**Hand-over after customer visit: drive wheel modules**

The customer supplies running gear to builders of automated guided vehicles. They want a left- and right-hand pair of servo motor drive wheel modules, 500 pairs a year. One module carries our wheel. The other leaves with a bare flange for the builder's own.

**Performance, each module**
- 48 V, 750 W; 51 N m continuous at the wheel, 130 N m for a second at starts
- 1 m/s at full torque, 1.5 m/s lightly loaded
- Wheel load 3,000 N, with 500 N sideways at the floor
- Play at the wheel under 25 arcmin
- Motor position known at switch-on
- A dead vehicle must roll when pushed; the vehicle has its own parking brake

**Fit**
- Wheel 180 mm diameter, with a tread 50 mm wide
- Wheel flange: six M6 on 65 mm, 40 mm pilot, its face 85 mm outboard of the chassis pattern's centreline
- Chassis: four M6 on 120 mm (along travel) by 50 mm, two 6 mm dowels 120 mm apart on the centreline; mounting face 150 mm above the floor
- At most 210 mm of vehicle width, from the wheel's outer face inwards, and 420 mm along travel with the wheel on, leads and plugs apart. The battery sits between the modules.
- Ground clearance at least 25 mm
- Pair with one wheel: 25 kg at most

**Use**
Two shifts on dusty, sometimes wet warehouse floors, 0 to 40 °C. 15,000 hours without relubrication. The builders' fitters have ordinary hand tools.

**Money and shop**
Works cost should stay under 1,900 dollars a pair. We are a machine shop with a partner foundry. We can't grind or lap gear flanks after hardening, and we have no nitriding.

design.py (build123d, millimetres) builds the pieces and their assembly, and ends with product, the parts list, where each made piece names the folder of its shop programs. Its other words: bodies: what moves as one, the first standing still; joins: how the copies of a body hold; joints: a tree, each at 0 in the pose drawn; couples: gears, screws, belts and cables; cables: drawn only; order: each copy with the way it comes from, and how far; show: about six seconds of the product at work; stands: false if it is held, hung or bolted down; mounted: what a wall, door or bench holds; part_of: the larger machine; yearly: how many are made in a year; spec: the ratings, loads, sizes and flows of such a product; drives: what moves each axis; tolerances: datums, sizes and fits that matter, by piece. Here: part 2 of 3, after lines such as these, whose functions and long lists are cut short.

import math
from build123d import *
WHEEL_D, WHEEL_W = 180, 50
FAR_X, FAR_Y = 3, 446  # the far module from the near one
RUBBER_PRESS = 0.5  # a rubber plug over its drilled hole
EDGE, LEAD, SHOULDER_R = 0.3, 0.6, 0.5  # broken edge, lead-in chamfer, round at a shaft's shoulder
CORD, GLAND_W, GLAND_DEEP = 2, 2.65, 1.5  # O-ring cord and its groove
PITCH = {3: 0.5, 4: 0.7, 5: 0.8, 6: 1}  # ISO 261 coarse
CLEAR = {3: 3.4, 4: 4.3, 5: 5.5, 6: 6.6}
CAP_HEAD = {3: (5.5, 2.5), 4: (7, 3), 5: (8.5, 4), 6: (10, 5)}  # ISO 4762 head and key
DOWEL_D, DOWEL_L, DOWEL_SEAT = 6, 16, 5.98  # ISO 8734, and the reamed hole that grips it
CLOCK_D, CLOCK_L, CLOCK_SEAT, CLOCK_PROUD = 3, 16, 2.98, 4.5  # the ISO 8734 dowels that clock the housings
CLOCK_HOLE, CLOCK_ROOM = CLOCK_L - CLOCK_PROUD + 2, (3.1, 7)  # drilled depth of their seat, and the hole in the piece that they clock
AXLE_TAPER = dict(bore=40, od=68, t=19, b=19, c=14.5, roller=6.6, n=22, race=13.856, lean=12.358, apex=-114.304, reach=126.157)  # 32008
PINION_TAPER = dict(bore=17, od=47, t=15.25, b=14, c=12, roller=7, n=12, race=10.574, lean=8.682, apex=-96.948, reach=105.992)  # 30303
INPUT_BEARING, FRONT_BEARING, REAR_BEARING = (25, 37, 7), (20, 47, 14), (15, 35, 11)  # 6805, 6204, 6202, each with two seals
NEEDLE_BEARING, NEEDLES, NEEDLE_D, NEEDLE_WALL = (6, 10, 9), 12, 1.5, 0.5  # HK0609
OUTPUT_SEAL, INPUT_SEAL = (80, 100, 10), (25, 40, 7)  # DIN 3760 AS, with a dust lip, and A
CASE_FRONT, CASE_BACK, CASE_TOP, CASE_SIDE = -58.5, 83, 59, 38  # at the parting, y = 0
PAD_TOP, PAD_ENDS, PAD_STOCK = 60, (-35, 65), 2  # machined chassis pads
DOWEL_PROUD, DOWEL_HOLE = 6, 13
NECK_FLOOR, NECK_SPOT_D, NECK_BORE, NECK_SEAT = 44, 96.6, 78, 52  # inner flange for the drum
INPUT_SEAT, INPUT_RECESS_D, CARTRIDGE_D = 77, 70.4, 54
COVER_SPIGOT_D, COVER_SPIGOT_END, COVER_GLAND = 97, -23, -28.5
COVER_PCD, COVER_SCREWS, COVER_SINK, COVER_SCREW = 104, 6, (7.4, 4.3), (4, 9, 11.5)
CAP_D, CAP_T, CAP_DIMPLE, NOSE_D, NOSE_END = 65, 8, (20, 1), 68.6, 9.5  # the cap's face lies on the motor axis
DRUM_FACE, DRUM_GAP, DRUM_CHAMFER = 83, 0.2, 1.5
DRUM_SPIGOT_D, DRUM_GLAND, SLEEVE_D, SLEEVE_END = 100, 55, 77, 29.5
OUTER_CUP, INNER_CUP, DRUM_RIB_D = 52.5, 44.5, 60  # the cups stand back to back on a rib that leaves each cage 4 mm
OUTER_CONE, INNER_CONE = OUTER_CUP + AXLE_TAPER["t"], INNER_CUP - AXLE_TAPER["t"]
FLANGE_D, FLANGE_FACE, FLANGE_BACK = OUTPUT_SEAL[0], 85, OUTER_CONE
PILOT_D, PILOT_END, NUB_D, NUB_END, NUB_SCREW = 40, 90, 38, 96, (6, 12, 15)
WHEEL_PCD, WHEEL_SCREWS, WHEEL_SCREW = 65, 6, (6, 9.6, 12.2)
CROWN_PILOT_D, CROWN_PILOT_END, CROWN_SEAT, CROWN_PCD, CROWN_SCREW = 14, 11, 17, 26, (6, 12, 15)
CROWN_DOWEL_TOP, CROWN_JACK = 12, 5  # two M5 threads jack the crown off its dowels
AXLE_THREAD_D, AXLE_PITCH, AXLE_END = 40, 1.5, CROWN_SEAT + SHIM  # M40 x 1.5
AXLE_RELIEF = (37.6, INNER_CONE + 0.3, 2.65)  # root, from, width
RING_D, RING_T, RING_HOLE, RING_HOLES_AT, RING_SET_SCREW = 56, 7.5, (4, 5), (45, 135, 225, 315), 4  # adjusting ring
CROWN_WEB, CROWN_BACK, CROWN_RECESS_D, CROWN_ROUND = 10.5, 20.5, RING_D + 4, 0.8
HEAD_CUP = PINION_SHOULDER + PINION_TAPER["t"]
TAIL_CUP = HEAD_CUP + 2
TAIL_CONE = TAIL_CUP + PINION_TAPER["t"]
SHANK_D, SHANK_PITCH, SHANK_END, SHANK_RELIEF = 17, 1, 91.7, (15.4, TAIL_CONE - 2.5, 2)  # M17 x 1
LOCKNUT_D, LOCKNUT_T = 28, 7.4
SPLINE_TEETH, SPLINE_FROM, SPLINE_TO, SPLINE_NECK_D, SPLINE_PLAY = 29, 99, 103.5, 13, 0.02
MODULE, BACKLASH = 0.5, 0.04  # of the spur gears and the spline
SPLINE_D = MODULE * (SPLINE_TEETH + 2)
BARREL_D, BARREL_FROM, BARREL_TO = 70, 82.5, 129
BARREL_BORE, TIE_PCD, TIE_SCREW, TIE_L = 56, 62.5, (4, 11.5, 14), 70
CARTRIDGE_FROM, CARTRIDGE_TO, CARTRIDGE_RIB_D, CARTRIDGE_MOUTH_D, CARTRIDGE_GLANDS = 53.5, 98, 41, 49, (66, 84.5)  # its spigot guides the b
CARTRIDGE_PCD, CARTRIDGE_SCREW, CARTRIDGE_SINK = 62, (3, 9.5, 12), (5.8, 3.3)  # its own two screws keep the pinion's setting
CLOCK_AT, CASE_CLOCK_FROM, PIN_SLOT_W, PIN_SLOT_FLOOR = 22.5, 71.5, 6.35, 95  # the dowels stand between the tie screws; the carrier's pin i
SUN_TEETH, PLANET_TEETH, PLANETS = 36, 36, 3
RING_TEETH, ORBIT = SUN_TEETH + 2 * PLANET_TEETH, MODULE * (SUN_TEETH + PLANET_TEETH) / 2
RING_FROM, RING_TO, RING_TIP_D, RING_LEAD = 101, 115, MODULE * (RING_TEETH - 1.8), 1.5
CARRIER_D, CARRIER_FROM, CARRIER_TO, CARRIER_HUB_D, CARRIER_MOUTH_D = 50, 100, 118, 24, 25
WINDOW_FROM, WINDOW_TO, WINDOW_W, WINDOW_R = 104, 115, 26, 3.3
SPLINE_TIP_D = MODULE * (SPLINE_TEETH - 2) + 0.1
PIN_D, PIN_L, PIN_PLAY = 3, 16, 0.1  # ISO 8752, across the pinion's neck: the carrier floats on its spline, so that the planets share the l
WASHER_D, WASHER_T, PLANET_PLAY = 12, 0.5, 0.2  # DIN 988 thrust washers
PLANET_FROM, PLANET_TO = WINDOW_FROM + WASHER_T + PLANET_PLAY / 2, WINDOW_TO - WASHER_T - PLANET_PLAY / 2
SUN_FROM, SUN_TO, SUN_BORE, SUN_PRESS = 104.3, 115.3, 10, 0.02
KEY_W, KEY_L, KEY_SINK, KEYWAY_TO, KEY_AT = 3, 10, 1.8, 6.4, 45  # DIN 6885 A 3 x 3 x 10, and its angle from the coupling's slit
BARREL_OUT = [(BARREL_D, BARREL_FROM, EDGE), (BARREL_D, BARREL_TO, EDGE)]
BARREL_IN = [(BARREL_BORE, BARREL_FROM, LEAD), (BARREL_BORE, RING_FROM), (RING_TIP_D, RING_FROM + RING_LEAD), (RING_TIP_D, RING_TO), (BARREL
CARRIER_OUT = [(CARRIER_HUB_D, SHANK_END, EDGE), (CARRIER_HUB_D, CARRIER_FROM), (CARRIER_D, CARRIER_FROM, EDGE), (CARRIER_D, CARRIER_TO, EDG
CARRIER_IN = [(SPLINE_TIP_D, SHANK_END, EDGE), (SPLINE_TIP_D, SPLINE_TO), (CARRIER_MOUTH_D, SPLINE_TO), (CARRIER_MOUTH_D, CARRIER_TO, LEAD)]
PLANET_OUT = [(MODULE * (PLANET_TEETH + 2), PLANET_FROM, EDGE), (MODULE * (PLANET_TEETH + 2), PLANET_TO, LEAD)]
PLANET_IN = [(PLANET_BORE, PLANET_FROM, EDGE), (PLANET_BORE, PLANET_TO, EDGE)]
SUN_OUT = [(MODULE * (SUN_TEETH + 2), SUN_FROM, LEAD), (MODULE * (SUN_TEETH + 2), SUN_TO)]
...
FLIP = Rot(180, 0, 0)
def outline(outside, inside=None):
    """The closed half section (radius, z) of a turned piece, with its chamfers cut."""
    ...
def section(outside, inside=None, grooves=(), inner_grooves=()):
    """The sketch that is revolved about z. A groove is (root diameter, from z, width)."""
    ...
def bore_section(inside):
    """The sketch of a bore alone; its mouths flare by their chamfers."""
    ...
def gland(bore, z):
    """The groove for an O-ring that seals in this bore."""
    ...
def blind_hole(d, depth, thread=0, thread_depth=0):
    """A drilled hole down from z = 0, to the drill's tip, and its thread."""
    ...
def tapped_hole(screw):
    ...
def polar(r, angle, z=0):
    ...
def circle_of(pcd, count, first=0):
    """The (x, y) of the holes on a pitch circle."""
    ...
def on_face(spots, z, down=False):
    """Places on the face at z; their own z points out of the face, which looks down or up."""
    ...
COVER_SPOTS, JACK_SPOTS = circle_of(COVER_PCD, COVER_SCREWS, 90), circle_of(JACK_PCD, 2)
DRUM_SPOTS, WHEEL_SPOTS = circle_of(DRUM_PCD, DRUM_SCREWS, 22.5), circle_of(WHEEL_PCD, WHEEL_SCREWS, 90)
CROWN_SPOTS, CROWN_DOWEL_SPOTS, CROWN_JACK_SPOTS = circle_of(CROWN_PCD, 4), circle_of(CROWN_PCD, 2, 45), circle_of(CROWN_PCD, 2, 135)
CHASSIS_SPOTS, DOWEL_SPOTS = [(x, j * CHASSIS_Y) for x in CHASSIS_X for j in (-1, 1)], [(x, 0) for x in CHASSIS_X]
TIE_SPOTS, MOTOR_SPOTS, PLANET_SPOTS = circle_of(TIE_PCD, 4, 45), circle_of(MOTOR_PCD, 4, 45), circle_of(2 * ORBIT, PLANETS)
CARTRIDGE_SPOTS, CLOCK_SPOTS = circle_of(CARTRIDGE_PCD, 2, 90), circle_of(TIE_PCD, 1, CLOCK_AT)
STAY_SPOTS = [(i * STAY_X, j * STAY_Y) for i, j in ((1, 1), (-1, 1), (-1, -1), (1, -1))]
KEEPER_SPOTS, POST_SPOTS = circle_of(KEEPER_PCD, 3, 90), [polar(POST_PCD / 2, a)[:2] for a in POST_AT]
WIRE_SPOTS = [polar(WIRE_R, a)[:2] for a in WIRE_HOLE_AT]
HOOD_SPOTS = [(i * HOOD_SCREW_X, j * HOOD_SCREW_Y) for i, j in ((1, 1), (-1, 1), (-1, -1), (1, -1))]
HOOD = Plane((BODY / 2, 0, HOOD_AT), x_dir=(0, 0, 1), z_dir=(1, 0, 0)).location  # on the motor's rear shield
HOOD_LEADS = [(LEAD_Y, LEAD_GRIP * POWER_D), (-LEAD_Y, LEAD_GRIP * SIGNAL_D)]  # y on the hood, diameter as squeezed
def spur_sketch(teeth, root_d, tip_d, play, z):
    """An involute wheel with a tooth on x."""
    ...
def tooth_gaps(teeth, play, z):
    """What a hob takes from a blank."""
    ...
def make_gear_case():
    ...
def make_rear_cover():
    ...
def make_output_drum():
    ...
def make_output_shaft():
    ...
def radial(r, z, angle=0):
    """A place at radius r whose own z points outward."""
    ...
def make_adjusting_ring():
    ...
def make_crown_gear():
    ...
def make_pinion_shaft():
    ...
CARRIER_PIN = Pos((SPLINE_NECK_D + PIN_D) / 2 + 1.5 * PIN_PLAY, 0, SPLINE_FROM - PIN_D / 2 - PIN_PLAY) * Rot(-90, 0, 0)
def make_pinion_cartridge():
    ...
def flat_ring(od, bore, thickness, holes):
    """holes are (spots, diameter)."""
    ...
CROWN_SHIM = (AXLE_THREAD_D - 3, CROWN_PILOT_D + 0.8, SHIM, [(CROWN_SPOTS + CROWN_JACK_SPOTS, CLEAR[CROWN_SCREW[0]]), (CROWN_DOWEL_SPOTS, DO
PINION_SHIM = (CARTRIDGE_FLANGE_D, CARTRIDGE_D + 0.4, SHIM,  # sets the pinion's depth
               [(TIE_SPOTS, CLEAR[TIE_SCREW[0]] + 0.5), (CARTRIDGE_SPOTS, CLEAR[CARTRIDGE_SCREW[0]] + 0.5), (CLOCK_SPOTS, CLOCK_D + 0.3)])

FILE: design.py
KEEPER = (SHIELD_HUB_D, KEEPER_BORE, KEEPER_T, [(KEEPER_SPOTS, CLEAR[KEEPER_SCREW[0]])])


def make_crown_shim():
    return flat_ring(*CROWN_SHIM)


def make_pinion_shim():
    return flat_ring(*PINION_SHIM)


# ---- Planetary stage and coupling
RING_CUT = (RING_TEETH, RING_TIP_D - 0.2, MODULE * (RING_TEETH + 2.5), -BACKLASH)  # the broaches: teeth, root, tip, play
SPLINE_CUT = (SPLINE_TEETH, SPLINE_TIP_D - 0.2, SPLINE_D + 0.2, -SPLINE_PLAY)


def make_ring_barrel():  # its teeth stay at the bar's 30 HRC, where a gear works would nitride them
    with BuildPart() as barrel:
        revolve(section(BARREL_OUT, BARREL_IN), Axis.Z)
        extrude(spur_sketch(*RING_CUT, RING_FROM), RING_TO - RING_FROM, dir=(0, 0, 1), mode=Mode.SUBTRACT)
        with Locations(*on_face(TIE_SPOTS, BARREL_TO)):
            Hole(CLEAR[TIE_SCREW[0]] / 2)
        with Locations(*on_face(CLOCK_SPOTS, BARREL_FROM, True)):
            add(blind_hole(*CLOCK_ROOM), mode=Mode.SUBTRACT)
        with Locations(*on_face(CLOCK_SPOTS, BARREL_TO)):
            add(blind_hole(CLOCK_SEAT, CLOCK_HOLE), mode=Mode.SUBTRACT)
    return barrel.part


def make_planet_carrier():
    with BuildPart() as carrier:
        revolve(section(CARRIER_OUT, CARRIER_IN), Axis.Z)
        extrude(spur_sketch(*SPLINE_CUT, SHANK_END), SPLINE_TO - SHANK_END, dir=(0, 0, 1), mode=Mode.SUBTRACT)
        with BuildSketch(*[radial(0, (WINDOW_FROM + WINDOW_TO) / 2, 360 * k / PLANETS) for k in range(PLANETS)]):
            RectangleRounded(WINDOW_TO - WINDOW_FROM, WINDOW_W, WINDOW_R)
        extrude(amount=CARRIER_D, mode=Mode.SUBTRACT)
        with Locations(*on_face(PLANET_SPOTS, CARRIER_TO)):
            Hole(DOWEL_SEAT / 2)
        with Locations(CARRIER_PIN):
            Hole(PIN_D / 2)
    return carrier.part


def make_planet_gear():  # the flanks of planets and sun stay as hobbed and hardened, where a gear works would grind them
    with BuildPart() as planet:
        revolve(section(PLANET_OUT, PLANET_IN), Axis.Z)
        extrude(tooth_gaps(PLANET_TEETH, BACKLASH, PLANET_FROM), PLANET_TO - PLANET_FROM, dir=(0, 0, 1), mode=Mode.SUBTRACT)
    return planet.part


def make_sun_gear():
    with BuildPart() as sun:
        revolve(section(SUN_OUT, SUN_IN), Axis.Z)
        extrude(tooth_gaps(SUN_TEETH, BACKLASH, SUN_FROM), SUN_TO - SUN_FROM, dir=(0, 0, 1), mode=Mode.SUBTRACT)
        with Locations((0, 0, SUN_FROM)):
            Box(KEYWAY_TO, KEY_W, SUN_TO - SUN_FROM, align=(Align.MIN, Align.CENTER, Align.MIN), mode=Mode.SUBTRACT)
    return sun.part


KEY = radial(SUN_BORE / 2 - KEY_SINK, (SUN_FROM + SUN_TO) / 2, KEY_AT)


def make_coupling():
    with BuildPart() as coupling:
        revolve(section(COUPLING_OUT, COUPLING_IN, [(SHAFT_CLIP[0], INPUT_END, SHAFT_CLIP[2])]), Axis.Z)
        with BuildSketch(KEY):
            SlotOverall(KEY_L, KEY_W)
        extrude(amount=KEY_W, mode=Mode.SUBTRACT)
        with Locations((0, 0, SLIT_FROM)):
            Box(2 * COLLET_D, COLLET_SLIT, COLLET_TO - SLIT_FROM, align=ON_FLOOR, mode=Mode.SUBTRACT)
    return coupling.part


CLAMP_HEAD = Pos(ACCESS_OFFSET, CLAMP_SEAT, ACCESS_AT) * Rot(-90, 0, 0)
CLAMP_PIN = radial(CLAMP_PIN_TIP + CLAMP_PIN_L / 2, ACCESS_AT, 180)
CLAMP_WAYS = [Pos(0, 0, 2 * ACCESS_AT) * FLIP, Pos()]  # the near module's ring is reversed, so that both screws meet the access hole that faces the floor
BALANCE_HOLES = [Pos(*polar(BALANCE_R, a, CLAMP_FROM + CLAMP_W)) for a in BALANCE_AT]


def make_clamp_ring():
    with BuildPart() as ring:
        revolve(section(CLAMP_OUT, CLAMP_IN), Axis.Z)
        with BuildSketch(Plane.XY.offset(CLAMP_FROM)):
            Rectangle(CLAMP_D, CLAMP_SLIT, align=(Align.MIN, Align.CENTER))
            with Locations((CLAMP_NOTCH, CLAMP_SEAT)):
                Rectangle(CLAMP_D, CLAMP_D, align=Align.MIN)
        extrude(amount=CLAMP_W, mode=Mode.SUBTRACT)
        with Locations(CLAMP_HEAD):
            Hole(CLEAR[CLAMP_SCREW] / 2, CLAMP_SEAT)
            Hole(CLAMP_SCREW / 2)
        with Locations(*BALANCE_HOLES):
            Hole(BALANCE_D / 2)
        with Locations(radial(CLAMP_D / 2, ACCESS_AT, 180)):
            Hole(CLAMP_PIN_D / 2, CLAMP_D / 2)
    return ring.part


ACCESS = [Pos(ACCESS_OFFSET, way * FRAME / 2, ACCESS_AT) * Rot(-90 * way, 0, 0) for way in (1, -1)]


def make_motor_adapter():
    with BuildPart() as adapter:
        revolve(section(ADAPTER_OUT, ADAPTER_IN, [gland(BARREL_BORE, ADAPTER_GLAND)], [(BORE_CLIP[0], INPUT_END, BORE_CLIP[2])]), Axis.Z)
        Box(FRAME, FRAME, 4 * MOTOR_FACE, mode=Mode.INTERSECT)
        with Locations(*on_face(TIE_SPOTS, ADAPTER_FLOOR)):
            Hole(CLEAR[TIE_SCREW[0]] / 2)
        with Locations(*on_face(MOTOR_SPOTS, MOTOR_FACE)):
            add(tapped_hole(MOTOR_SCREW), mode=Mode.SUBTRACT)
        with Locations(*ACCESS):
            Hole(ACCESS_D / 2, FRAME / 4 + 2)
        with Locations(*on_face(CLOCK_SPOTS, BARREL_TO, True)):
            add(blind_hole(*CLOCK_ROOM), mode=Mode.SUBTRACT)
        with BuildSketch(Plane.XY.offset(MOTOR_FACE)):
            with Locations((-NOTCH_AT, FRAME / 2), (-NOTCH_AT, -FRAME / 2)):
                RectangleRounded(NOTCH_W, 2 * NOTCH_IN, NOTCH_IN - 0.05)
        extrude(amount=-ADAPTER_NOTCH_DEEP, mode=Mode.SUBTRACT)
    return adapter.part


# ---- Motor
def body_sketch(fluted):
    """The motor's section: a square with its corners relieved for the flange screws."""
    inner = MOTOR_PCD / 2 / math.sqrt(2) - RELIEF_R
    with BuildSketch() as square:
        Rectangle(BODY, BODY)
        with GridLocations(2 * inner + BODY / 2, 2 * inner + BODY / 2, 2, 2):
            RectangleRounded(BODY / 2, BODY / 2, RELIEF_R, mode=Mode.SUBTRACT)
        fillet([v for v in square.vertices() if max(abs(v.X), abs(v.Y)) > BODY / 2 - 0.01], BODY_R)
        for turn in (0, 90, 180, 270) if fluted else ():
            offsets = FLUTES if turn else FLUTES[-1:]  # the side of the leads is plain between its outermost flutes
            with Locations(*[Rot(0, 0, turn) * Pos(BODY / 2 + FLUTE_W / 2 - FLUTE_DEEP, way * y) for y in offsets for way in (1, -1)]):
                Circle(FLUTE_W / 2, mode=Mode.SUBTRACT)
    return square.sketch


def make_front_shield():
    with BuildPart() as shield:
        revolve(section(FRONT_OUT, FRONT_IN, [gland(STATOR_D, FRONT_GLAND)]), Axis.Z)
        with BuildSketch():
            RectangleRounded(FRAME, FRAME, FLANGE_R)
        extrude(amount=BODY_TO, mode=Mode.INTERSECT)
        with BuildSketch(Plane.XY.offset(BODY_FROM)):
            with Locations((FRAME / 2, NOTCH_AT), (-FRAME / 2, NOTCH_AT)):
                RectangleRounded(2 * NOTCH_IN, NOTCH_W, NOTCH_IN - 0.05)
        extrude(amount=-NOTCH_DEEP, mode=Mode.SUBTRACT)
        with Locations(*on_face(MOTOR_SPOTS, BODY_FROM)):
            CounterBoreHole(CLEAR[MOTOR_SCREW[0]] / 2, MOTOR_SINK[0] / 2, MOTOR_SINK[1], BODY_FROM - MOTOR_FACE)
        with Locations(*on_face(STAY_SPOTS, MOTOR_FACE, True)):
            CounterBoreHole(CLEAR[STAY_SCREW[0]] / 2, STAY_SINK[0] / 2, STAY_SINK[1], BODY_FROM - MOTOR_FACE)
        with Locations(*on_face(KEEPER_SPOTS, FRONT_END)):
            add(tapped_hole(KEEPER_SCREW), mode=Mode.SUBTRACT)
    return shield.part


def make_keeper_plate():
    return flat_ring(*KEEPER)

def make_motor_body():
    with BuildPart() as body:
        extrude(Pos(0, 0, BODY_FROM) * body_sketch(True), BODY_TO - BODY_FROM, dir=(0, 0, 1))
        revolve(bore_section(BODY_IN), Axis.Z, mode=Mode.SUBTRACT)
        with Locations(*on_face(STAY_SPOTS, BODY_FROM, True), *on_face(STAY_SPOTS, BODY_TO)):
            add(tapped_hole(STAY_SCREW), mode=Mode.SUBTRACT)
        with Locations(*on_face([REAR_CLOCK_SPOT], BODY_TO)):
            add(blind_hole(CLOCK_SEAT, CLOCK_HOLE), mode=Mode.SUBTRACT)
    return body.part


def make_rear_shield():  # bolted to the body, bare face on bare face; it carries the rear bearing, the encoder's board, the earth lug and the leads
    with BuildPart() as shield:
        extrude(Pos(0, 0, BODY_TO) * body_sketch(False), MOTOR_BACK - BODY_TO, dir=(0, 0, 1))
        revolve(section(REAR_OUT, None, [gland(REAR_D, REAR_GLAND)]), Axis.Z)
        revolve(bore_section(REAR_IN), Axis.Z, mode=Mode.SUBTRACT)
        with Locations(*on_face(STAY_SPOTS, MOTOR_BACK)):
            CounterBoreHole(CLEAR[STAY_SCREW[0]] / 2, STAY_SINK[0] / 2, STAY_SINK[1], MOTOR_BACK - BODY_TO)
        with Locations(*on_face([REAR_CLOCK_SPOT], BODY_TO, True)):
            add(blind_hole(*CLOCK_ROOM), mode=Mode.SUBTRACT)
        with Locations(*on_face([*POST_SPOTS, EARTH_SPOT], REAR_TO)):
            Hole(STAY_SCREW[0] / 2, REAR_TO - REAR_FROM)
        with Locations(*on_face(WIRE_SPOTS, REAR_TO)):
            Hole(WIRE_HOLE_D / 2, REAR_TO - REAR_FROM)
        with BuildSketch(HOOD):
            RectangleRounded(*SEAL_SEAT)
        extrude(amount=-GLAND_DEEP, mode=Mode.SUBTRACT)
        with BuildSketch(HOOD):
            with Locations((PORT_X, 0)):
                RectangleRounded(PORT_L, PORT_W, PORT_R)
        extrude(amount=-BODY / 4, mode=Mode.SUBTRACT)
        with Locations(*[HOOD * place for place in on_face(HOOD_SPOTS, 0)]):
            add(tapped_hole(HOOD_SCREW), mode=Mode.SUBTRACT)  # blind, so that none passes the seal by
        with BuildSketch(Plane.YZ.offset(-BODY / 2)):
            for z, width in LABELS:
                with Locations((0, z)):
                    RectangleRounded(LABEL_L, width, LABEL_R)
        extrude(amount=LABEL_DEEP, mode=Mode.SUBTRACT)
    return shield.part


def make_motor_cover():  # the raised disc; it is turned in by its rim, in a collet
    with BuildPart() as cover:
        revolve(section(LID_OUT, LID_IN, [LID_RELIEF, gland(LID_LAND_D, LID_GLAND)]), Axis.Z)
    return cover.part


def make_motor_shaft():
    with BuildPart() as shaft:
        revolve(section(SHAFT_OUT), Axis.Z)
        with Locations((FLAT_AT, 0, FLAT_FROM)):
            Box(TAIL_D, TAIL_D, TAIL_TO - FLAT_FROM, align=(Align.MIN, Align.CENTER, Align.MIN), mode=Mode.SUBTRACT)
    return shaft.part


def make_encoder_hub():
    with BuildPart() as hub:
        revolve(section(HUB_OUT, HUB_IN), Axis.Z)
        with Locations(radial(HUB_D / 2, HUB_SET_AT)):
            Hole(HUB_SET_SCREW / 2, HUB_D / 2)
    return hub.part


def make_encoder_board():
    with BuildPart() as board:
        Cylinder(BOARD_D / 2, BOARD_T, align=ON_FLOOR)
        with Locations(*POST_SPOTS):
            Hole(BOARD_HOLE / 2)
    return board.part


def hood_hollow():
    """The room under the hump, and the two saddles that clamp the leads."""
    with BuildPart() as hollow:
        with BuildSketch():
            RectangleRounded(*HOLLOW)
        extrude(amount=HOOD_H - HOOD_WALL, taper=HOOD_DRAFT)
        fillet(hollow.edges().group_by(Axis.Z)[-1], 0.8)
        with BuildSketch(Plane.YZ):
            for y, d in HOOD_LEADS:
                with Locations((y, d / 2)):
                    Circle(d / 2)
                with Locations((y, 0)):
                    Trapezoid(d + 0.3, d / 2, 88, align=(Align.CENTER, Align.MIN))
        extrude(amount=HOOD_L / 2)
    return hollow.part


def make_cable_hood():
    with BuildPart() as hood:
        with BuildSketch():
            RectangleRounded(HOOD_L, HOOD_W, 3)
        extrude(amount=HOOD_T, taper=HOOD_DRAFT)
        with BuildSketch():
            RectangleRounded(HUMP_L, HUMP_W, HUMP_R)
        extrude(amount=HOOD_H, taper=HOOD_DRAFT)
        fillet(hood.edges().group_by(Axis.Z)[-1], 2)
        fillet(hood.faces().filter_by(Plane.XY).sort_by(Axis.Z)[1].inner_wires()[0].edges(), 0.6)
        with BuildSketch():
            with Locations((BRIDGE_X, 0)):
                RectangleRounded(BRIDGE_L, BRIDGE_W, 1.5)
        extrude(amount=BRIDGE_H, taper=HOOD_DRAFT)
        add(hood_hollow(), mode=Mode.SUBTRACT)
        with Locations(*HOOD_SPOTS):
            Hole(CLEAR[HOOD_SCREW[0]] / 2)
    return hood.part


def seal_holes(end):
    """The two holes that grip the leads, from the block's inner face to x = end."""
    with BuildPart() as holes:
        with BuildSketch(Plane.YZ.offset(BLOCK_FROM)):
            for y, d in HOOD_LEADS:
                with Locations((y, d / 2)):
                    Circle(d / 2)
        extrude(amount=end - BLOCK_FROM)
    return holes.part


def make_lead_seal():  # a frame round the window and a block round the leads, at their free size; the hood squeezes the frame by a quarter
    length, width, corner = HOLLOW
    with BuildPart() as seal:
        with BuildSketch():
            RectangleRounded(length, width + BLOCK_WIDE, corner)
        extrude(amount=HOOD_H - HOOD_WALL + BLOCK_TALL, taper=HOOD_DRAFT)
        fillet(seal.edges().group_by(Axis.Z)[-1], 1.1)
        split(bisect_by=Plane.YZ.offset(BLOCK_FROM))
        with BuildSketch(Plane.XY.offset(-GLAND_DEEP)) as frame:
            RectangleRounded(HUMP_L, HUMP_W, HUMP_R)
            with Locations(((BLOCK_FROM - length / 2) / 2, 0)):
                RectangleRounded(BLOCK_FROM + length / 2, width, corner, mode=Mode.SUBTRACT)
        extrude(frame.sketch, CORD)
        add(seal_holes(HUMP_L / 2), mode=Mode.SUBTRACT)
    return seal.part


# ---- Wheel
def core_section(stock=0):
    """The core with this much stock on the faces that are turned."""
    lean, hub, web = math.tan(math.radians(CORE_DRAFT)), FLANGE_FACE + CORE_HUB_T + stock, FLANGE_FACE + CORE_WEB
    mouth = BAND_BORE / 2 - CORE_RIM
    rim = [(BAND_D / 2 + stock, FLANGE_FACE - stock), (BAND_D / 2 + stock, CORE_END + stock)] if stock else outline(CORE_OUT)[:-2]
    with BuildSketch(Plane.XZ) as half:
        Polygon((PILOT_D / 2 - stock, FLANGE_FACE - stock), *rim, (mouth + stock * lean, CORE_END + stock),
                (mouth - (CORE_END - web) * lean, web), (CORE_HUB_D / 2 + CORE_HUB_T - CORE_WEB, web), (CORE_HUB_D / 2 - stock, hub), (PILOT_D / 2 - stock, hub), align=None)
        fillet([v for v in half.vertices() if abs(v.Y - web) < 0.01], 4)
    return half.sketch


def make_wheel_core():
    with BuildPart() as core:
        revolve(core_section(), Axis.Z)
        chamfer([e for e in core.edges().filter_by(GeomType.CIRCLE) if abs(e.radius - PILOT_D / 2) < 0.01], LEAD)
        with Locations(*on_face(WHEEL_SPOTS, FLANGE_FACE)):
            Hole(CLEAR[WHEEL_SCREW[0]] / 2)
    return core.part


# ---- Bought parts. Rollers and cages are drawn on their cones, and balls on their outer rings
def make_wheel_tread():
    with BuildPart() as tread:
        revolve(section([(WHEEL_D, FLANGE_FACE, TREAD_EDGE), (WHEEL_D, WHEEL_END, TREAD_EDGE)], [(BAND_D, FLANGE_FACE), (BAND_D, WHEEL_END)]), Axis.Z)
    return tread.part


def make_tread_band():
    with BuildPart() as band:
        revolve(section([(BAND_D, FLANGE_FACE), (BAND_D, WHEEL_END)], [(BAND_BORE, FLANGE_FACE, LEAD), (BAND_BORE, WHEEL_END, LEAD)]), Axis.Z)
    return band.part


def make_thrust_washer():
    with BuildPart() as washer:
        Cylinder(WASHER_D / 2, WASHER_T, align=ON_FLOOR)
        Hole(NEEDLE_BEARING[0] / 2 + 0.05)
    return washer.part


def make_cap_screw(d, length):  # ISO 4762
    head, key = CAP_HEAD[d]
    with BuildPart() as screw:
        revolve(section([(d, -length, 0.12 * d), (d, 0), (head, 0), (head, d, 0.1 * d)]), Axis.Z)
        with BuildSketch(Plane.XY.offset(d)):
            RegularPolygon(key / 2, 6, major_radius=False)
        extrude(amount=-0.55 * d, mode=Mode.SUBTRACT)
    return screw.part


def make_button_screw(length):  # ISO 7380 M3
    with BuildPart() as screw:
        revolve(section([(3, -length, 0.36), (3, 0), (5.7, 0), (5.7, 0.25), (5.2, 0.66), (4, 1.25), (2.4, 1.65)]), Axis.Z)
        with BuildSketch(Plane.XY.offset(1.65)):
            RegularPolygon(1, 6, major_radius=False)
        extrude(amount=-1.1, mode=Mode.SUBTRACT)
    return screw.part


def make_set_screw(d, length):  # ISO 4026
    with BuildPart() as screw:
        revolve(section([(d, -length, 0.12 * d), (d, 0)]), Axis.Z)
        with BuildSketch():
            RegularPolygon(d / 4, 6, major_radius=False)
        extrude(amount=-d / 2, mode=Mode.SUBTRACT)
    return screw.part


def make_tipped_screw():  # M4 x 8; its brass tip spares the thread that it locks
    with BuildPart() as screw:
        add(make_set_screw(4, 7.1))
        with Locations((0, 0, -8)):
            Cylinder(0.95, 0.9, align=ON_FLOOR)
    return screw.part


def make_spring_pin(d, length):  # ISO 8752
    wall = 0.2 * d
    with BuildPart() as pin:
        Cylinder(d / 2, length)
        chamfer(pin.edges().filter_by(GeomType.CIRCLE), wall, wall / 2)
        Hole(d / 2 - wall)
        with Locations((d / 2, 0)):
            Box(d, 0.12 * d, length, mode=Mode.SUBTRACT)  # the slot
    return pin.part


def make_earth_lug():  # its wire leaves along x
    barrel, length = LUG_BARREL
    with BuildPart() as lug:
        with BuildSketch():
            Circle(LUG_D / 2)
            Rectangle(LUG_L - length + 0.6, 0.85 * barrel, align=(Align.MIN, Align.CENTER))
            Circle(1.6, mode=Mode.SUBTRACT)
        extrude(amount=LUG_T)
        with BuildSketch(Plane.YZ.offset(LUG_L - length)):
            with Locations((0, barrel / 2 + 0.05)):
                Circle(barrel / 2)
                Circle(barrel / 2 - LUG_T, mode=Mode.SUBTRACT)
        extrude(amount=length)
    return lug.part


def make_dowel(d, length):  # a dowel of ISO 8734, or a planet's pin; its lead at z = 0
    with BuildPart() as pin:
        revolve(section([(0.89 * d, 0), (d, 0.2 * d), (d, length, 0.4)]), Axis.Z)
    return pin.part


def make_key():
    with BuildPart() as key:
        with BuildSketch():
            SlotOverall(KEY_L, KEY_W)
        extrude(amount=KEY_W)
    return key.part


def make_o_ring(bore):
    with BuildPart() as ring:
        Torus((bore - CORD) / 2, CORD / 2)
    return ring.part


def make_taper_cup(od, c, race, apex, **_):
    slope = math.tan(math.radians(race))
    with BuildPart() as cup:
        Cylinder(od / 2, c, align=ON_FLOOR)
        fillet(cup.edges().filter_by(GeomType.CIRCLE).sort_by(Axis.Z)[0], 1)
        Cone(0.04 - apex * slope, 0.04 + (c - apex) * slope, c, align=ON_FLOOR, mode=Mode.SUBTRACT)
    return cup.part


def make_taper_cone(bore, od, t, b, roller, n, race, lean, apex, reach, **_):
    half, long = math.radians(race - lean), 0.68 * b
    low, high = t - 0.87 * b, t - 0.19 * b  # the raceway lies between two ribs
    r_low, r_high = ((z - apex) * math.tan(math.radians(lean) - half) + 0.05 for z in (low, high))
    cage, flare = (bore + od) / 4 + 0.2 * roller, 0.41 * b * math.tan(math.radians(lean))
    with BuildPart() as cone:
        with Locations((0, 0, (low + high) / 2)):
            Cone(cage - flare, cage + flare, 0.82 * b)
            Cone(cage - flare - 0.12 * roller, cage + flare - 0.12 * roller, 0.82 * b, mode=Mode.SUBTRACT)
        with Locations(*[Rot(0, 0, 360 * k / n) * Pos(0, 0, apex) * Rot(0, lean, 0) * Pos(0, 0, reach) for k in range(n)]):
            Cone((reach - long / 2) * math.tan(half), (reach + long / 2) * math.tan(half), long)
        with BuildSketch(Plane.XZ):
            Polygon((bore / 2, t - b), (r_low + 0.12 * roller, t - b), (r_low + 0.12 * roller, low), (r_low, low), (r_high, high),
                    (r_high + 0.35 * roller, high), (r_high + 0.35 * roller, t), (bore / 2, t), align=None)
        revolve(axis=Axis.Z)
        fillet(cone.edges().filter_by(GeomType.CIRCLE).group_by(Axis.Z)[-1].sort_by(SortBy.RADIUS)[0], 1)
    return cone.part


def make_inner_ring(bore, od, width):
    with BuildPart() as ring:
        revolve(section([(bore + 0.32 * (od - bore), 0), (bore + 0.32 * (od - bore), width)], [(bore, 0, EDGE), (bore, width, EDGE)]), Axis.Z)
        with Locations((0, 0, width / 2)):
            Torus((bore + od) / 4, 0.15 * (od - bore) + 0.01, mode=Mode.SUBTRACT)  # the raceway
    return ring.part


def make_outer_ring(bore, od, width):  # with its balls and seals
    lip, land = bore + 0.32 * (od - bore) + 0.1, od - 0.3 * (od - bore)
    with BuildPart() as ring:
        revolve(section([(od, 0, EDGE), (od, width, EDGE)], [(land, 0), (land, 0.3), (lip, 0.3), (lip, width - 0.3), (land, width - 0.3), (land, width)]), Axis.Z)
        with Locations((0, 0, width / 2)):
            Torus((bore + od) / 4, 0.15 * (od - bore))
    return ring.part


def make_needle_cup():
    bore, od, width = NEEDLE_BEARING
    with BuildPart() as cup:
        Cylinder(od / 2, width)
        fillet(cup.edges().filter_by(GeomType.CIRCLE), 0.8 * NEEDLE_WALL)  # drawn and rolled over
        Cylinder(od / 2 - NEEDLE_WALL, width - 2 * NEEDLE_WALL, mode=Mode.SUBTRACT)
        Cylinder(bore / 2 + 0.2 * NEEDLE_D, width, mode=Mode.SUBTRACT)  # the lips keep the cage in
    return cup.part


def make_needles():
    bore, od, width = NEEDLE_BEARING
    middle, room = (bore + NEEDLE_D) / 2, width - 2 * NEEDLE_WALL
    with BuildPart() as needles:
        Cylinder(middle + 0.25 * NEEDLE_D, room - 0.2)  # the cage
        Cylinder(middle - 0.2 * NEEDLE_D, room, mode=Mode.SUBTRACT)
        with PolarLocations(middle, NEEDLES):
            Cylinder(NEEDLE_D / 2 - 0.01, room - 0.4 * NEEDLE_D - 0.6)
    return needles.part


def make_lip_seal(shaft, od, w, dust_lip=False):  # the air side on z = 0
    r, h = shaft / 2, (od - shaft) / 2
    ring = [(0.93, 0), (1, 0.1), (1, 0.9), (0.93, 1), (0.76, 1), (0.72, 0.95), (0.72, 0.28)]
    lip = [(0.3, 0.28), (0.25, 0.42), (0.3, 0.56), (0.3, 0.76), (0.36, 0.8), (0.36, 0.88), (0.3, 0.95), (0.23, 0.95), (0, 0.72), (0.205, 0.28)]
    lip += [(0.205, 0.18), (0, 0.1), (0, 0.04), (0.1, 0)] if dust_lip else [(0.1, 0)]
    with BuildPart() as seal:
        with BuildSketch(Plane.XZ):
            Polygon(*[(r + a * h, b * w) for a, b in ring], *[(r + a * w, b * w) for a, b in lip], align=None)
            with Locations((r + 0.34 * w, 0.66 * w)):
                Circle(0.07 * w)  # the garter spring
        revolve(axis=Axis.Z)
    return seal.part


def make_sealing_cap():
    with BuildPart() as cap:
        revolve(section([(CAP_D, 0, EDGE), (CAP_D, CAP_T, LEAD)], [(0, 0), (0, 2), (CAP_D - 5, 2), (CAP_D - 5, CAP_T)]), Axis.Z)
        Cylinder(CAP_DIMPLE[0] / 2, CAP_DIMPLE[1], align=ON_FLOOR, mode=Mode.SUBTRACT)
    return cap.part


def make_locknut():
    with BuildPart() as nut:
        revolve(section([(LOCKNUT_D, 0, 1), (LOCKNUT_D, 5), (LOCKNUT_D - 4.5, 5), (LOCKNUT_D - 4.5, LOCKNUT_T, 1)], [(SHANK_D, 0), (SHANK_D, LOCKNUT_T)]), Axis.Z)
        with PolarLocations(LOCKNUT_D / 2, 4):
            Box(4, 4, 2 * LOCKNUT_T, mode=Mode.SUBTRACT)
    return nut.part


def make_snap_ring(groove, thickness, _, breadth):
    with BuildPart() as ring:
        with BuildSketch():
            Circle(groove / 2 + max(breadth, 0))
            Circle(groove / 2 + min(breadth, 0), mode=Mode.SUBTRACT)
            Rectangle(groove, 4, align=(Align.MIN, Align.CENTER), mode=Mode.SUBTRACT)
        extrude(amount=thickness)
    return ring.part


def make_wave_washer():
    sheet, wave = 0.4, (WAVE_H - 0.4) / 2
    rims = [Edge.make_spline([polar(d / 2, a, wave + wave * math.cos(math.radians(3 * a))) for a in range(0, 360, 10)], periodic=True) for d in (29, 34.6)]
    with BuildPart() as washer:
        extrude(Face.make_surface_from_curves(*rims), amount=sheet, dir=(0, 0, 1))
    return washer.part


def make_access_plug():
    with BuildPart() as plug:
        revolve(section([(ACCESS_D + RUBBER_PRESS, -5, LEAD), (ACCESS_D + RUBBER_PRESS, 0), (PLUG_HEAD[0], 0), (PLUG_HEAD[0], PLUG_HEAD[1], 0.5)]), Axis.Z)
    return plug.part


def make_wire_bush():
    length = REAR_TO - REAR_FROM
    with BuildPart() as bush:
        revolve(section([(WIRE_HOLE_D + RUBBER_PRESS, -length, LEAD), (WIRE_HOLE_D + RUBBER_PRESS, 0), (WIRE_HOLE_D + 2, 0), (WIRE_HOLE_D + 2, 1)], [(WIRE_BUSH_BORE, -length), (WIRE_BUSH_BORE, 1, EDGE)]), Axis.Z)
    return bush.part


def make_standoff():  # M3, male and female
    with BuildPart() as post:
        Cylinder(0.59 * POST_AF, POST_H, align=ON_FLOOR)
        chamfer(post.edges().filter_by(GeomType.CIRCLE), 0.08 * POST_AF)
        with BuildSketch():
            RegularPolygon(POST_AF / 2, 6, major_radius=False, rotation=30)
        extrude(amount=POST_H, mode=Mode.INTERSECT)
        revolve(section([(3, -POST_THREAD, EDGE), (3, -0.75), (2.35, -0.75), (2.35, 0)]), Axis.Z)  # the stud and its undercut
        with Locations((0, 0, POST_H)):
            Cylinder(1.5, POST_THREAD, align=HANGING, mode=Mode.SUBTRACT)
    return post.part


def make_encoder_magnet():
    with BuildPart() as magnet:
        revolve(section([(MAGNET_D, 0, 0.2), (MAGNET_D, MAGNET_H, 0.2)]), Axis.Z)
    return magnet.part


YOKE, TOOTH_W, SHOE, TERMINAL_TOP = 4, 6, 1.4, STATOR_FROM + STACK + END_TURNS + 3  # of the stator
TERMINALS = [(WIRE_SPOTS[0][0] + x, WIRE_SPOTS[0][1] + y, TERMINAL_TOP) for x, y in circle_of(POWER_CORE + 0.5, 3, 60)]
EARTH_WAY = [((EARTH_SPOT[0] + LUG_L - 2, EARTH_SPOT[1], REAR_TO + LUG_BARREL[0] / 2), (1, 0, 0)), (polar(28.4, -45, REAR_TO + 4), (0.7, 0.7, 0.25)),
             ((27, -10.5, REAR_TO + 7.5), (0.55, 0.8, 0.25)), ((34, -6.5, REAR_TO + 9), (1, 0.05, 0.15))]  # points and headings from the lug to the window
THERMISTOR = [polar(WIRE_R + dr, WIRE_HOLE_AT[1], TERMINAL_TOP) for dr in (1.3, -1.3)]


def make_stator_stack():
    with BuildPart() as stack:
        with BuildSketch(Plane.XY.offset(STATOR_FROM)):
            Circle(STATOR_D / 2)
            Circle(STATOR_D / 2 - YOKE, mode=Mode.SUBTRACT)
            with PolarLocations(STATOR_BORE / 2 - 1, STATOR_TEETH):
                Rectangle((STATOR_D - STATOR_BORE - YOKE) / 2 + 1, TOOTH_W, align=(Align.MIN, Align.CENTER))
                Rectangle(SHOE + 1, TOOTH_W + 3.6, align=(Align.MIN, Align.CENTER))
            Circle(STATOR_BORE / 2, mode=Mode.SUBTRACT)
        extrude(amount=STACK)
        chamfer([e for e in stack.edges().filter_by(GeomType.CIRCLE) if e.radius > STATOR_D / 2 - 1], EDGE)
    return stack.part


def make_stator_windings():
    inner, top = STATOR_BORE / 2 + SHOE + 0.5, STATOR_FROM + STACK + END_TURNS
    with BuildPart() as windings:
        with BuildSketch(*[radial(inner, STATOR_FROM + STACK / 2, 360 * k / STATOR_TEETH) for k in range(STATOR_TEETH)]):
            RectangleRounded(STACK + 2 * END_TURNS, 2 * TOOTH_W, TOOTH_W - 1)
            Rectangle(STACK, TOOTH_W, mode=Mode.SUBTRACT)
        extrude(amount=STATOR_D / 2 - YOKE - inner - 0.8)
        revolve(section([(2 * WIRE_R + 7, top - 1), (2 * WIRE_R + 7, top + 1)], [(2 * WIRE_R - 7, top - 1), (2 * WIRE_R - 7, top + 1)]), Axis.Z)  # the connecting ring
        with Locations(*TERMINALS, *THERMISTOR):
            Cylinder(1, 2.5, align=HANGING)
    return windings.part


def make_magnet_rotor():
    with BuildPart() as rotor:
        revolve(section([(ROTOR_D, STATOR_FROM), (ROTOR_D, STATOR_FROM + STACK)], [(ROTOR_BORE, STATOR_FROM, LEAD), (ROTOR_BORE, STATOR_FROM + STACK, LEAD)]), Axis.Z)
        with Locations((0, 0, STATOR_FROM)):
            with PolarLocations(ROTOR_D / 2, MAGNETS):
                Box(2 * MAGNET_T, 1.5, STACK, align=ON_FLOOR, mode=Mode.SUBTRACT)  # between the magnets
    return rotor.part


def plug_place(side, d, splay):
    """Where a plug stands on its lead, on the motor axis."""
    swing = math.radians(PLUG_SWING)
    return Plane((PLUG_X, side * PLUG_Y, PLUG_AT), z_dir=(math.cos(swing), side * math.tan(math.radians(splay)), -math.sin(swing)))


def lead_way(side, d, splay):
    """The middle of a lead's sheathed length, from under the hood into its plug."""
    plug, x, y = plug_place(side, d, splay), BODY / 2 + LEAD_GRIP * d / 2, side * LEAD_Y
    with BuildLine() as way:
        Line((x, y, SHEATH_FROM), (x, y, SHEATH_OUT))
        Bezier((x, y, SHEATH_OUT), (x, y, SHEATH_OUT + 12), plug.origin - 6 * plug.z_dir, plug.origin + 4 * plug.z_dir)
        Line(plug.origin + 4 * plug.z_dir, plug.origin + PLUG_GRIP * plug.z_dir)
    return way.wire()


def make_lead(side, d, splay):
    way = lead_way(side, d, splay)
    with BuildPart() as sheath:
        with BuildSketch(Plane(way @ 0)):
            Circle(d / 2)
            Circle(d / 2 - SHEATH, mode=Mode.SUBTRACT)
        sweep(path=way)
    return sheath.part


def make_ferrule(side, d, splay):
    with BuildPart() as ferrule:
        with BuildSketch(Plane(lead_way(side, d, splay) @ 0)):
            Circle(d / 2 + FERRULE_WALL)
            Circle(d / 2, mode=Mode.SUBTRACT)
        extrude(amount=FERRULE_L)
    return ferrule.part


def core_way(lead, across, up):
    """Points and headings of a core that lies so far off the middle of its lead."""
    way, points = lead_way(*lead), []
    for share in (0, 0.2, 0.3, 0.4, 0.5, 0.6, 0.72, 1):
        heading = way % share
        outward = Vector(0, 1, 0).cross(heading).normalized()
        points.append((tuple(way @ share + across * outward + up * heading.cross(outward)), tuple(heading)))
    return points


def from_stator(terminal, onward):
    """A core from its terminal through the wire bush, and in two equal bends through the window into its lead."""
    start, end, along = Vector(*terminal[:2], REAR_TO), Vector(onward[0][0]), Vector(0, 0, 1)
    chord = (end - start).normalized()
    return [(terminal, tuple(along)), (tuple(start), tuple(along)), (tuple((start + end) / 2), tuple(2 * chord.Z * chord - along)), *onward]


def make_plug(contacts, contact_d, lead):
    """A sealed circular cable plug; its gland is at z = 0."""
    (nut, a), (barrel, b), (ring, c), (nose, d) = PLUG_NUT, PLUG_BODY, PLUG_RING, PLUG_NOSE
    with BuildPart() as plug:
        revolve(section([(nut - 2, 0), (nut - 2, a), (barrel - 3, a), (barrel - 3, a + 1), (barrel, a + 1, LEAD), (barrel, a + b), (nose, a + b), (nose, a + b + c + d, EDGE)]), Axis.Z)
        fillet(plug.edges().filter_by(GeomType.CIRCLE).sort_by(Axis.Z)[0], 4)
        with BuildSketch(Plane.XY.offset(5)):
            RegularPolygon(nut / 2 + 0.3, 8, rotation=22.5)
        extrude(amount=a - 5)
        with BuildSketch(Plane.XY.offset(a + b)):
            Circle(ring / 2)
            with PolarLocations(ring / 2 + 4.3, 10):
                Circle(5, mode=Mode.SUBTRACT)  # finger flutes on the coupling ring
        extrude(amount=c)
        Cylinder(lead / 2, PLUG_GRIP, align=ON_FLOOR, mode=Mode.SUBTRACT)  # the gland grips the lead
        Cone(lead / 2 + 1.5, lead / 2, 5, align=ON_FLOOR, mode=Mode.SUBTRACT)
        with BuildSketch(Plane.XY.offset(a + b + c + d)):
            Circle(nose / 2 - 1.5)
            with Locations((nose / 2 - 1.5, 0)):
                Rectangle(3, 2, mode=Mode.SUBTRACT)  # the key
            with PolarLocations(4.3, contacts, 180 / contacts):
                Circle(contact_d / 2, mode=Mode.SUBTRACT)
        extrude(amount=-8, mode=Mode.SUBTRACT)
    return plug.part


# ---- The two modules. The far one is the near one turned over about the motor axis
MODULES = [Pos(0, 0, WHEEL_D / 2), Pos(FAR_X, FAR_Y, WHEEL_D / 2) * FLIP]
HANDS = ["near", "far"]


def both(axis, piece, places=(Pos(),)):
    """The copies of a piece at these places on an axis: first the near module's, then the far one's."""
    return [module * axis * place * piece for module in MODULES for place in places]


def at(z, down=False):
    return on_face([(0, 0)], z, down)


def gland_at(*zs):
    return [Pos(0, 0, z + GLAND_W / 2) for z in zs]


if __name__ == "__main__":
    planets = [Pos(x, y) for x, y in PLANET_SPOTS]
    needle_seats = [p * Pos(0, 0, (PLANET_FROM + PLANET_TO) / 2) for p in planets]
    axle_cups, pinion_cups = at(OUTER_CUP) + at(INNER_CUP, True), at(HEAD_CUP, True) + at(TAIL_CUP)
    dowel, far_axle = make_dowel(DOWEL_D, DOWEL_L), MODULES[1] * AXLE
    clamps = [module * MOTOR * way for module, way in zip(MODULES, CLAMP_WAYS)]
    clocks = on_face(CLOCK_SPOTS, CASE_CLOCK_FROM) + on_face(CLOCK_SPOTS, BARREL_TO + CLOCK_PROUD - CLOCK_L) + on_face([REAR_CLOCK_SPOT], BODY_TO + CLOCK_PROUD - CLOCK_L)
    assembly = Compound(children=[
        *both(Pos(), make_gear_case()),  # Gear case
        *[Pos(m.position) * Pos(x, y, PAD_TOP + DOWEL_PROUD - DOWEL_L) * dowel for m in MODULES for x, y in DOWEL_SPOTS],  # Chassis dowel
        *both(AXLE, make_rear_cover()),  # Rear cover
        *both(AXLE, make_sealing_cap()),  # Sealing cap
        *both(AXLE, make_o_ring(COVER_SPIGOT_D), gland_at(COVER_GLAND)),  # Cover O-ring
        *both(AXLE, make_cap_screw(4, 10), on_face(COVER_SPOTS, COVER_SINK[1] - CASE_SIDE, True)),  # Cover screw
        *both(AXLE, make_output_drum()),  # Output drum
        *both(AXLE, make_o_ring(DRUM_SPIGOT_D), gland_at(DRUM_GLAND)),  # Drum O-ring
        *both(AXLE, make_cap_screw(5, 16), on_face(DRUM_SPOTS, NECK_FLOOR, True)),  # Drum screw
        *both(AXLE, make_lip_seal(*OUTPUT_SEAL, dust_lip=True), at(DRUM_FACE, True)),  # Output seal
        *both(AXLE, make_taper_cup(**AXLE_TAPER), axle_cups),  # Output bearing cup
        *both(AXLE, make_taper_cone(**AXLE_TAPER), axle_cups),  # Output bearing cone
        *both(AXLE, make_output_shaft()),  # Output shaft
        *both(AXLE, make_adjusting_ring()),  # Adjusting ring
        *both(AXLE, make_tipped_screw(), [radial(RING_D / 2, INNER_CONE - RING_T / 2)]),  # Ring set screw
        *both(AXLE, make_crown_gear()),  # Crown gear
        *both(AXLE, dowel, on_face(CROWN_DOWEL_SPOTS, CROWN_DOWEL_TOP + DOWEL_L, True)),  # Crown dowel
        *both(AXLE, make_crown_shim(), at(CROWN_SEAT)),  # Crown shim

        *both(AXLE, make_cap_screw(6, 16), on_face(CROWN_SPOTS, CROWN_WEB, True)),  # Crown screw
        far_axle * make_wheel_core(),  # Wheel core-1
        far_axle * make_wheel_tread(),  # Wheel tread-1
        far_axle * make_tread_band(),  # Tread band-1
        *[far_axle * place * make_cap_screw(6, 20) for place in on_face(WHEEL_SPOTS, FLANGE_FACE + CORE_HUB_T)],  # Wheel screw
        *both(MOTOR, make_pinion_shaft()),  # Pinion shaft
        *both(MOTOR, make_taper_cup(**PINION_TAPER), pinion_cups),  # Pinion bearing cup
        *both(MOTOR, make_taper_cone(**PINION_TAPER), pinion_cups),  # Pinion bearing cone
        *both(MOTOR, make_locknut(), at(TAIL_CONE)),  # Pinion locknut
        *both(MOTOR, make_pinion_cartridge()),  # Pinion cartridge
        *both(MOTOR, make_pinion_shim(), at(INPUT_SEAT)),  # Pinion shim
        *both(MOTOR, make_cap_screw(3, 10), on_face(CARTRIDGE_SPOTS, BARREL_FROM - CARTRIDGE_SINK[1])),  # Cartridge screw
        *both(MOTOR, make_dowel(CLOCK_D, CLOCK_L), clocks),  # Clocking dowel
        *both(MOTOR, make_o_ring(CARTRIDGE_D), gland_at(CARTRIDGE_GLANDS[0])),  # Cartridge O-ring
        *both(MOTOR, make_o_ring(BARREL_BORE), gland_at(CARTRIDGE_GLANDS[1], ADAPTER_GLAND)),  # Barrel O-ring
        *both(MOTOR, make_ring_barrel()),  # Ring barrel
        *both(MOTOR, make_planet_carrier()),  # Planet carrier
        *both(MOTOR, make_spring_pin(PIN_D, PIN_L), [CARRIER_PIN]),  # Carrier pin
        *both(MOTOR, make_planet_gear(), planets),  # Planet gear
        *both(MOTOR, make_needle_cup(), needle_seats),  # Needle cup
        *both(MOTOR, make_needles(), needle_seats),  # Needle cage
        *both(MOTOR, make_dowel(DOWEL_D, CARRIER_TO - CARRIER_FROM), on_face(PLANET_SPOTS, CARRIER_FROM)),  # Planet pin
        *both(MOTOR, make_thrust_washer(), [p * Pos(0, 0, z) for p in planets for z in (WINDOW_FROM, WINDOW_TO - WASHER_T)]),  # Thrust washer
        *both(MOTOR * Rot(0, 0, KEY_AT), make_sun_gear()),  # Sun gear
        *both(MOTOR, make_key(), [KEY]),  # Sun key
        *both(MOTOR, make_coupling()),  # Coupling
        *[place * make_clamp_ring() for place in clamps],  # Clamp ring
        *[place * CLAMP_HEAD * make_cap_screw(5, 20) for place in clamps],  # Clamp screw
        *[place * CLAMP_PIN * make_spring_pin(CLAMP_PIN_D, CLAMP_PIN_L) for place in clamps],  # Clamp pin
        *both(MOTOR, make_motor_adapter()),  # Motor adapter
        *both(MOTOR, make_lip_seal(*INPUT_SEAL), at(ADAPTER_NOSE + INPUT_SEAL[2], True)),  # Input seal
        *both(MOTOR, make_outer_ring(*INPUT_BEARING), at(INPUT_AT)),  # Input bearing outer
        *both(MOTOR, make_inner_ring(*INPUT_BEARING), at(INPUT_AT)),  # Input bearing inner
        *both(MOTOR, make_snap_ring(*BORE_CLIP), at(INPUT_END)),  # Bore snap ring
        *both(MOTOR, make_snap_ring(*SHAFT_CLIP), at(INPUT_END)),  # Shaft snap ring
        *both(MOTOR, make_cap_screw(4, TIE_L), on_face(TIE_SPOTS, ADAPTER_FLOOR)),  # Tie screw
        *both(MOTOR, make_access_plug(), ACCESS),  # Access plug
        *both(MOTOR, make_cap_screw(6, 16), on_face(MOTOR_SPOTS, BODY_FROM - MOTOR_SINK[1])),  # Motor screw
        *both(MOTOR, make_front_shield()),  # Front shield
        *both(MOTOR, make_cap_screw(3, 12), on_face(STAY_SPOTS, MOTOR_FACE + STAY_SINK[1], True)),  # Shield screw
        *both(MOTOR, make_outer_ring(*FRONT_BEARING), at(FRONT_AT)),  # Front bearing outer
        *both(MOTOR, make_inner_ring(*FRONT_BEARING), at(FRONT_AT)),  # Front bearing inner
        *both(MOTOR, make_keeper_plate(), at(FRONT_END)),  # Keeper plate
        *both(MOTOR, make_button_screw(8), on_face(KEEPER_SPOTS, FRONT_END + KEEPER_T)),  # Keeper screw
        *both(MOTOR, make_motor_body()),  # Motor body
        *both(MOTOR, make_o_ring(STATOR_D), gland_at(FRONT_GLAND)),  # Motor O-ring
        *both(MOTOR, make_stator_stack()),  # Stator stack
        *both(MOTOR, make_stator_windings()),  # Stator windings
        *both(MOTOR, make_magnet_rotor()),  # Magnet rotor
        *both(MOTOR, make_motor_shaft()),  # Motor shaft
        *both(MOTOR, make_outer_ring(*REAR_BEARING), at(REAR_AT)),  # Rear bearing outer
        *both(MOTOR, make_inner_ring(*REAR_BEARING), at(REAR_AT)),  # Rear bearing inner
        *both(MOTOR, make_wave_washer(), at(BODY_TO - WAVE_H)),  # Wave washer
        *both(MOTOR, make_rear_shield()),  # Rear shield
        *both(MOTOR, make_cap_screw(3, 35), on_face(STAY_SPOTS, MOTOR_BACK - STAY_SINK[1])),  # Rear shield screw
        *both(MOTOR, make_o_ring(REAR_D), gland_at(REAR_GLAND)),  # Shield O-ring
        *both(MOTOR, make_earth_lug(), on_face([EARTH_SPOT], REAR_TO)),  # Earth lug
        *both(MOTOR, make_button_screw(6), on_face([EARTH_SPOT], REAR_TO + LUG_T)),  # Earth screw
        *both(MOTOR, make_wire_bush(), on_face(WIRE_SPOTS, REAR_FROM, True)),  # Wire bush
        *both(MOTOR, make_encoder_hub()),  # Encoder hub
        *both(MOTOR, make_set_screw(3, 4), [radial(FLAT_AT + 4, HUB_SET_AT)]),  # Hub set screw
        *both(MOTOR, make_encoder_magnet(), at(HUB_TO - MAGNET_H)),  # Encoder magnet
        *both(MOTOR, make_standoff(), on_face(POST_SPOTS, REAR_TO)),  # Standoff
        *both(MOTOR, make_encoder_board(), at(BOARD_AT + BOARD_T, True)),  # Encoder board
        *both(MOTOR, make_button_screw(6), on_face(POST_SPOTS, BOARD_AT + BOARD_T)),  # Board screw
        *both(MOTOR, make_motor_cover()),  # Motor cover
        *both(MOTOR, make_o_ring(LID_LAND_D), gland_at(LID_GLAND)),  # Motor cover O-ring
        *both(MOTOR * HOOD, make_lead_seal()),  # Lead seal
        *both(MOTOR * HOOD, make_cable_hood()),  # Cable hood
        *both(MOTOR * HOOD, make_button_screw(8), on_face(HOOD_SPOTS, HOOD_T)),  # Hood screw
        *both(MOTOR, make_lead(*POWER)),  # Power lead
        *both(MOTOR, make_lead(*SIGNAL)),  # Signal lead
        *both(MOTOR, make_ferrule(*POWER)),  # Power ferrule
        *both(MOTOR, make_ferrule(*SIGNAL)),  # Signal ferrule
        *both(MOTOR, make_plug(*POWER_CONTACTS, POWER_D), [plug_place(*POWER).location]),  # Power plug
        *both(MOTOR, make_plug(*SIGNAL_CONTACTS, SIGNAL_D), [plug_place(*SIGNAL).location]),  # Signal plug
    ])


# ---- The product
CASE_STEEL, ALLOY_STEEL, C45, ALUMINIUM = "case-hardening steel 16MnCr5", "alloy steel 42CrMo4", "steel C45", "aluminium 6061-T6"
MADE = {  # material, finish
    "Gear case": ("aluminium A356", "#1e1f23 paint"), "Rear cover": (ALUMINIUM, "#2b2a2d paint"), "Output drum": (C45, "chrome"), "Crown shim": ("spring steel", "steel"),
    "Output shaft": (ALLOY_STEEL, "bright steel"), "Adjusting ring": (C45, "blackened steel"), "Crown gear": (CASE_STEEL, "steel"), "Pinion shaft": (CASE_STEEL, "steel"),
    "Pinion cartridge": (C45, "blackened steel"), "Pinion shim": ("spring steel", "steel"), "Ring barrel": (ALLOY_STEEL, "#d5d6d8 paint"), "Planet carrier": (ALLOY_STEEL, "steel"),
    "Planet gear": (CASE_STEEL, "steel"), "Sun gear": (CASE_STEEL, "steel"), "Coupling": (ALLOY_STEEL, "steel"), "Clamp ring": (ALLOY_STEEL, "blackened steel"),
    "Motor adapter": (ALUMINIUM, "#1e1f23 paint"), "Front shield": (ALUMINIUM, "aluminium"), "Keeper plate": ("steel DC01", "zinc steel"), "Motor body": ("aluminium 6063-T6", "#222126 paint"),
    "Motor shaft": (C45, "ground steel"), "Rear shield": (ALUMINIUM, "aluminium"), "Motor cover": (ALUMINIUM, "aluminium"), "Encoder hub": (ALUMINIUM, "aluminium"),
    "Encoder board": ("FR4", "green"), "Cable hood": ("PA6-GF30", "black plastic"), "Wheel core": ("ductile iron", "#1e1f23 paint"), "Lead seal": ("rubber NBR", "black rubber"),
}
MOTOR_KIT = f"frameless servo motor {STATOR_D} x {STACK}, 48 V 750 W 20 A, {MOTOR_NM} N m at {MOTOR_RPM} rpm, with thermistor"
TYRE = f"press-on tyre {WHEEL_D} x {WHEEL_W} - {BAND_BORE}, cast polyurethane of 93 Shore A on a steel band bored H7, ground true, 600 kg"
RACE_STEEL = dict(material="bearing steel 100Cr6", finish="ground steel")
NITRILE, SILICONE = dict(material="rubber NBR", finish="black rubber"), dict(material="silicone", finish="black rubber")
SPRINGY = dict(material="spring steel", finish="blackened steel", flexible=True)


def thread(male, d, pitch, z0, z1):
    return {"male": male, "d": d, "pitch": pitch, "from": [0, 0, z0], "to": [0, 0, z1]}


THREADED = {"Output shaft": {"threads": [thread(True, AXLE_THREAD_D, AXLE_PITCH, AXLE_END, AXLE_RELIEF[1])]},
            "Adjusting ring": {"threads": [thread(False, AXLE_THREAD_D, AXLE_PITCH, INNER_CONE - RING_T, INNER_CONE)]},
            "Motor cover": {"threads": [thread(True, LID_THREAD_D, LID_PITCH, LID_END, LID_RELIEF[1])]},
            "Rear shield": {"threads": [thread(False, LID_THREAD_D, LID_PITCH, LID_THREAD_FROM, LID_LAND_FROM)]}}
BOUGHT = {
    **{name: dict(bought=size, finish="blackened steel") for name, size in {
        "Cover screw": "ISO4762 M4x10", "Drum screw": "ISO4762 M5x16", "Crown screw": "ISO4762 M6x16", "Wheel screw": "ISO4762 M6x20", "Clamp screw": "ISO4762 M5x20",
        "Tie screw": "ISO4762 M4x70", "Shield screw": "ISO4762 M3x12", "Cartridge screw": "ISO4762 M3x10", "Rear shield screw": "ISO4762 M3x35", "Keeper screw": "ISO7380 M3x8",
        "Board screw": "ISO7380 M3x6", "Hood screw": "ISO7380 M3x8", "Earth screw": "ISO7380 M3x6", "Hub set screw": "ISO4026 M3x4"}.items()},
    "Motor screw": dict(bought="ISO4762 M6x16", finish="zinc steel"),
    "Ring set screw": dict(bought="brass-tipped socket set screw M4 x 8, 45H", grams=0.5, material="steel, 45H", finish="blackened steel", threads=[thread(True, 4, PITCH[4], 0, -7.1)]),
    **{f"{name} O-ring": dict(bought=f"ORING {bore - 2 * CORD}x{CORD}", **NITRILE) for name, bore in {
        "Cover": COVER_SPIGOT_D, "Drum": DRUM_SPIGOT_D, "Cartridge": CARTRIDGE_D, "Barrel": BARREL_BORE, "Motor": STATOR_D, "Shield": REAR_D, "Motor cover": LID_LAND_D}.items()},
    **{f"{name} bearing {ring}": dict(bought=f"BEARING {size}") for name, size in {"Input": 6805, "Front": 6204, "Rear": 6202}.items() for ring in ("outer", "inner")},
    "Output bearing cup": dict(bought="taper roller bearing 32008, 40 x 68 x 19", grams=89, **RACE_STEEL),
    "Output bearing cone": dict(bought="taper roller bearing 32008, 40 x 68 x 19", grams=181, **RACE_STEEL),
    "Pinion bearing cup": dict(bought="taper roller bearing 30303, 17 x 47 x 15.25", grams=43, **RACE_STEEL),
    "Pinion bearing cone": dict(bought="taper roller bearing 30303, 17 x 47 x 15.25", grams=87, **RACE_STEEL),
    "Needle cup": dict(bought="drawn cup needle bearing HK0609, 6 x 10 x 9", grams=1.4, material="case-hardened sheet steel", finish="bright steel"),
    "Needle cage": dict(bought="drawn cup needle bearing HK0609, 6 x 10 x 9", grams=1.1, **RACE_STEEL),
    "Chassis dowel": dict(bought="hardened dowel pin 6 m6 x 16, steel, ISO 8734", grams=3.5, **RACE_STEEL),
    "Crown dowel": dict(bought="hardened dowel pin 6 m6 x 16, steel, ISO 8734", grams=3.5, **RACE_STEEL),
    "Clocking dowel": dict(bought="hardened dowel pin 3 m6 x 16, steel, ISO 8734", grams=0.9, **RACE_STEEL),
    "Planet pin": dict(bought="needle roller 6 x 18, ground to grade G2 (0.002), bearing steel", grams=4, **RACE_STEEL),
    "Thrust washer": dict(bought="shim ring 6 x 12 x 0.5, steel, DIN 988", grams=0.3, material="spring steel", finish="steel"),
    "Sun key": dict(bought="parallel key DIN6885 A 3 x 3 x 10, steel C45", grams=0.7, material=C45, finish="steel"),
    "Pinion locknut": dict(bought="self-locking slotted bearing nut M17x1, 28 x 7.4", grams=17, material=C45, finish="zinc steel", threads=[thread(False, SHANK_D, SHANK_PITCH, 0, LOCKNUT_T)]),
    "Bore snap ring": dict(bought="flat snap ring for a bore BR 37, 2.3 x 1.5, groove 38.2 x 1.6", grams=2.9, **SPRINGY),
    "Shaft snap ring": dict(bought="flat snap ring for a shaft WR 25, 1.5 x 1.2, groove 24.2 x 1.3", grams=1.1, **SPRINGY),
    "Carrier pin": dict(bought="slotted spring pin ISO 8752 3 x 16, heavy duty, 6.32 kN", grams=0.5, **SPRINGY),
    "Clamp pin": dict(bought="slotted spring pin ISO 8752 2 x 10, heavy duty, 2.82 kN", grams=0.15, **SPRINGY),
    "Wave washer": dict(bought="wave spring washer for bearing 6202, 34.6 x 29 x 0.4, 60 N", grams=0.9, **SPRINGY),  # drawn at its working height
    "Earth lug": dict(bought="bare crimp ring terminal M3, 2.5 mm2", grams=0.6, material="copper, tinned", finish="tin"),
    "Output seal": dict(bought="rotary shaft seal 80 x 100 x 10, type AS, nbr", grams=64, material="rubber NBR", finish="dark grey rubber"),
    "Input seal": dict(bought="rotary shaft seal 25 x 40 x 7, type A, fkm", grams=12, material="rubber FKM", finish="black rubber"),
    "Sealing cap": dict(bought="end cap seal 65 x 8, nbr on steel", grams=28, material="rubber NBR", finish="dark grey rubber"),
    "Access plug": dict(bought="push-in blanking plug for a 9 mm hole, nbr", grams=0.5, **NITRILE),
    "Wire bush": dict(bought="push-in cable grommet for an 8 mm hole, bore 6, nbr", grams=0.3, **NITRILE),
    "Standoff": dict(bought="male-female hexagon standoff M3 x 12 + 6, 5.5 across flats, brass", grams=2.7, material="brass", finish="brass",
                     threads=[thread(True, 3, 0.5, -0.75, -POST_THREAD), thread(False, 3, 0.5, POST_H, POST_H - POST_THREAD)]),
    "Stator stack": dict(bought=MOTOR_KIT, grams=570, material="laminated silicon steel", finish="steel"),
    "Stator windings": dict(bought=MOTOR_KIT, grams=300, material="copper, potted", finish="copper"),
    "Magnet rotor": dict(bought=MOTOR_KIT, grams=330, material="steel core with neodymium magnets", finish="nickel"),
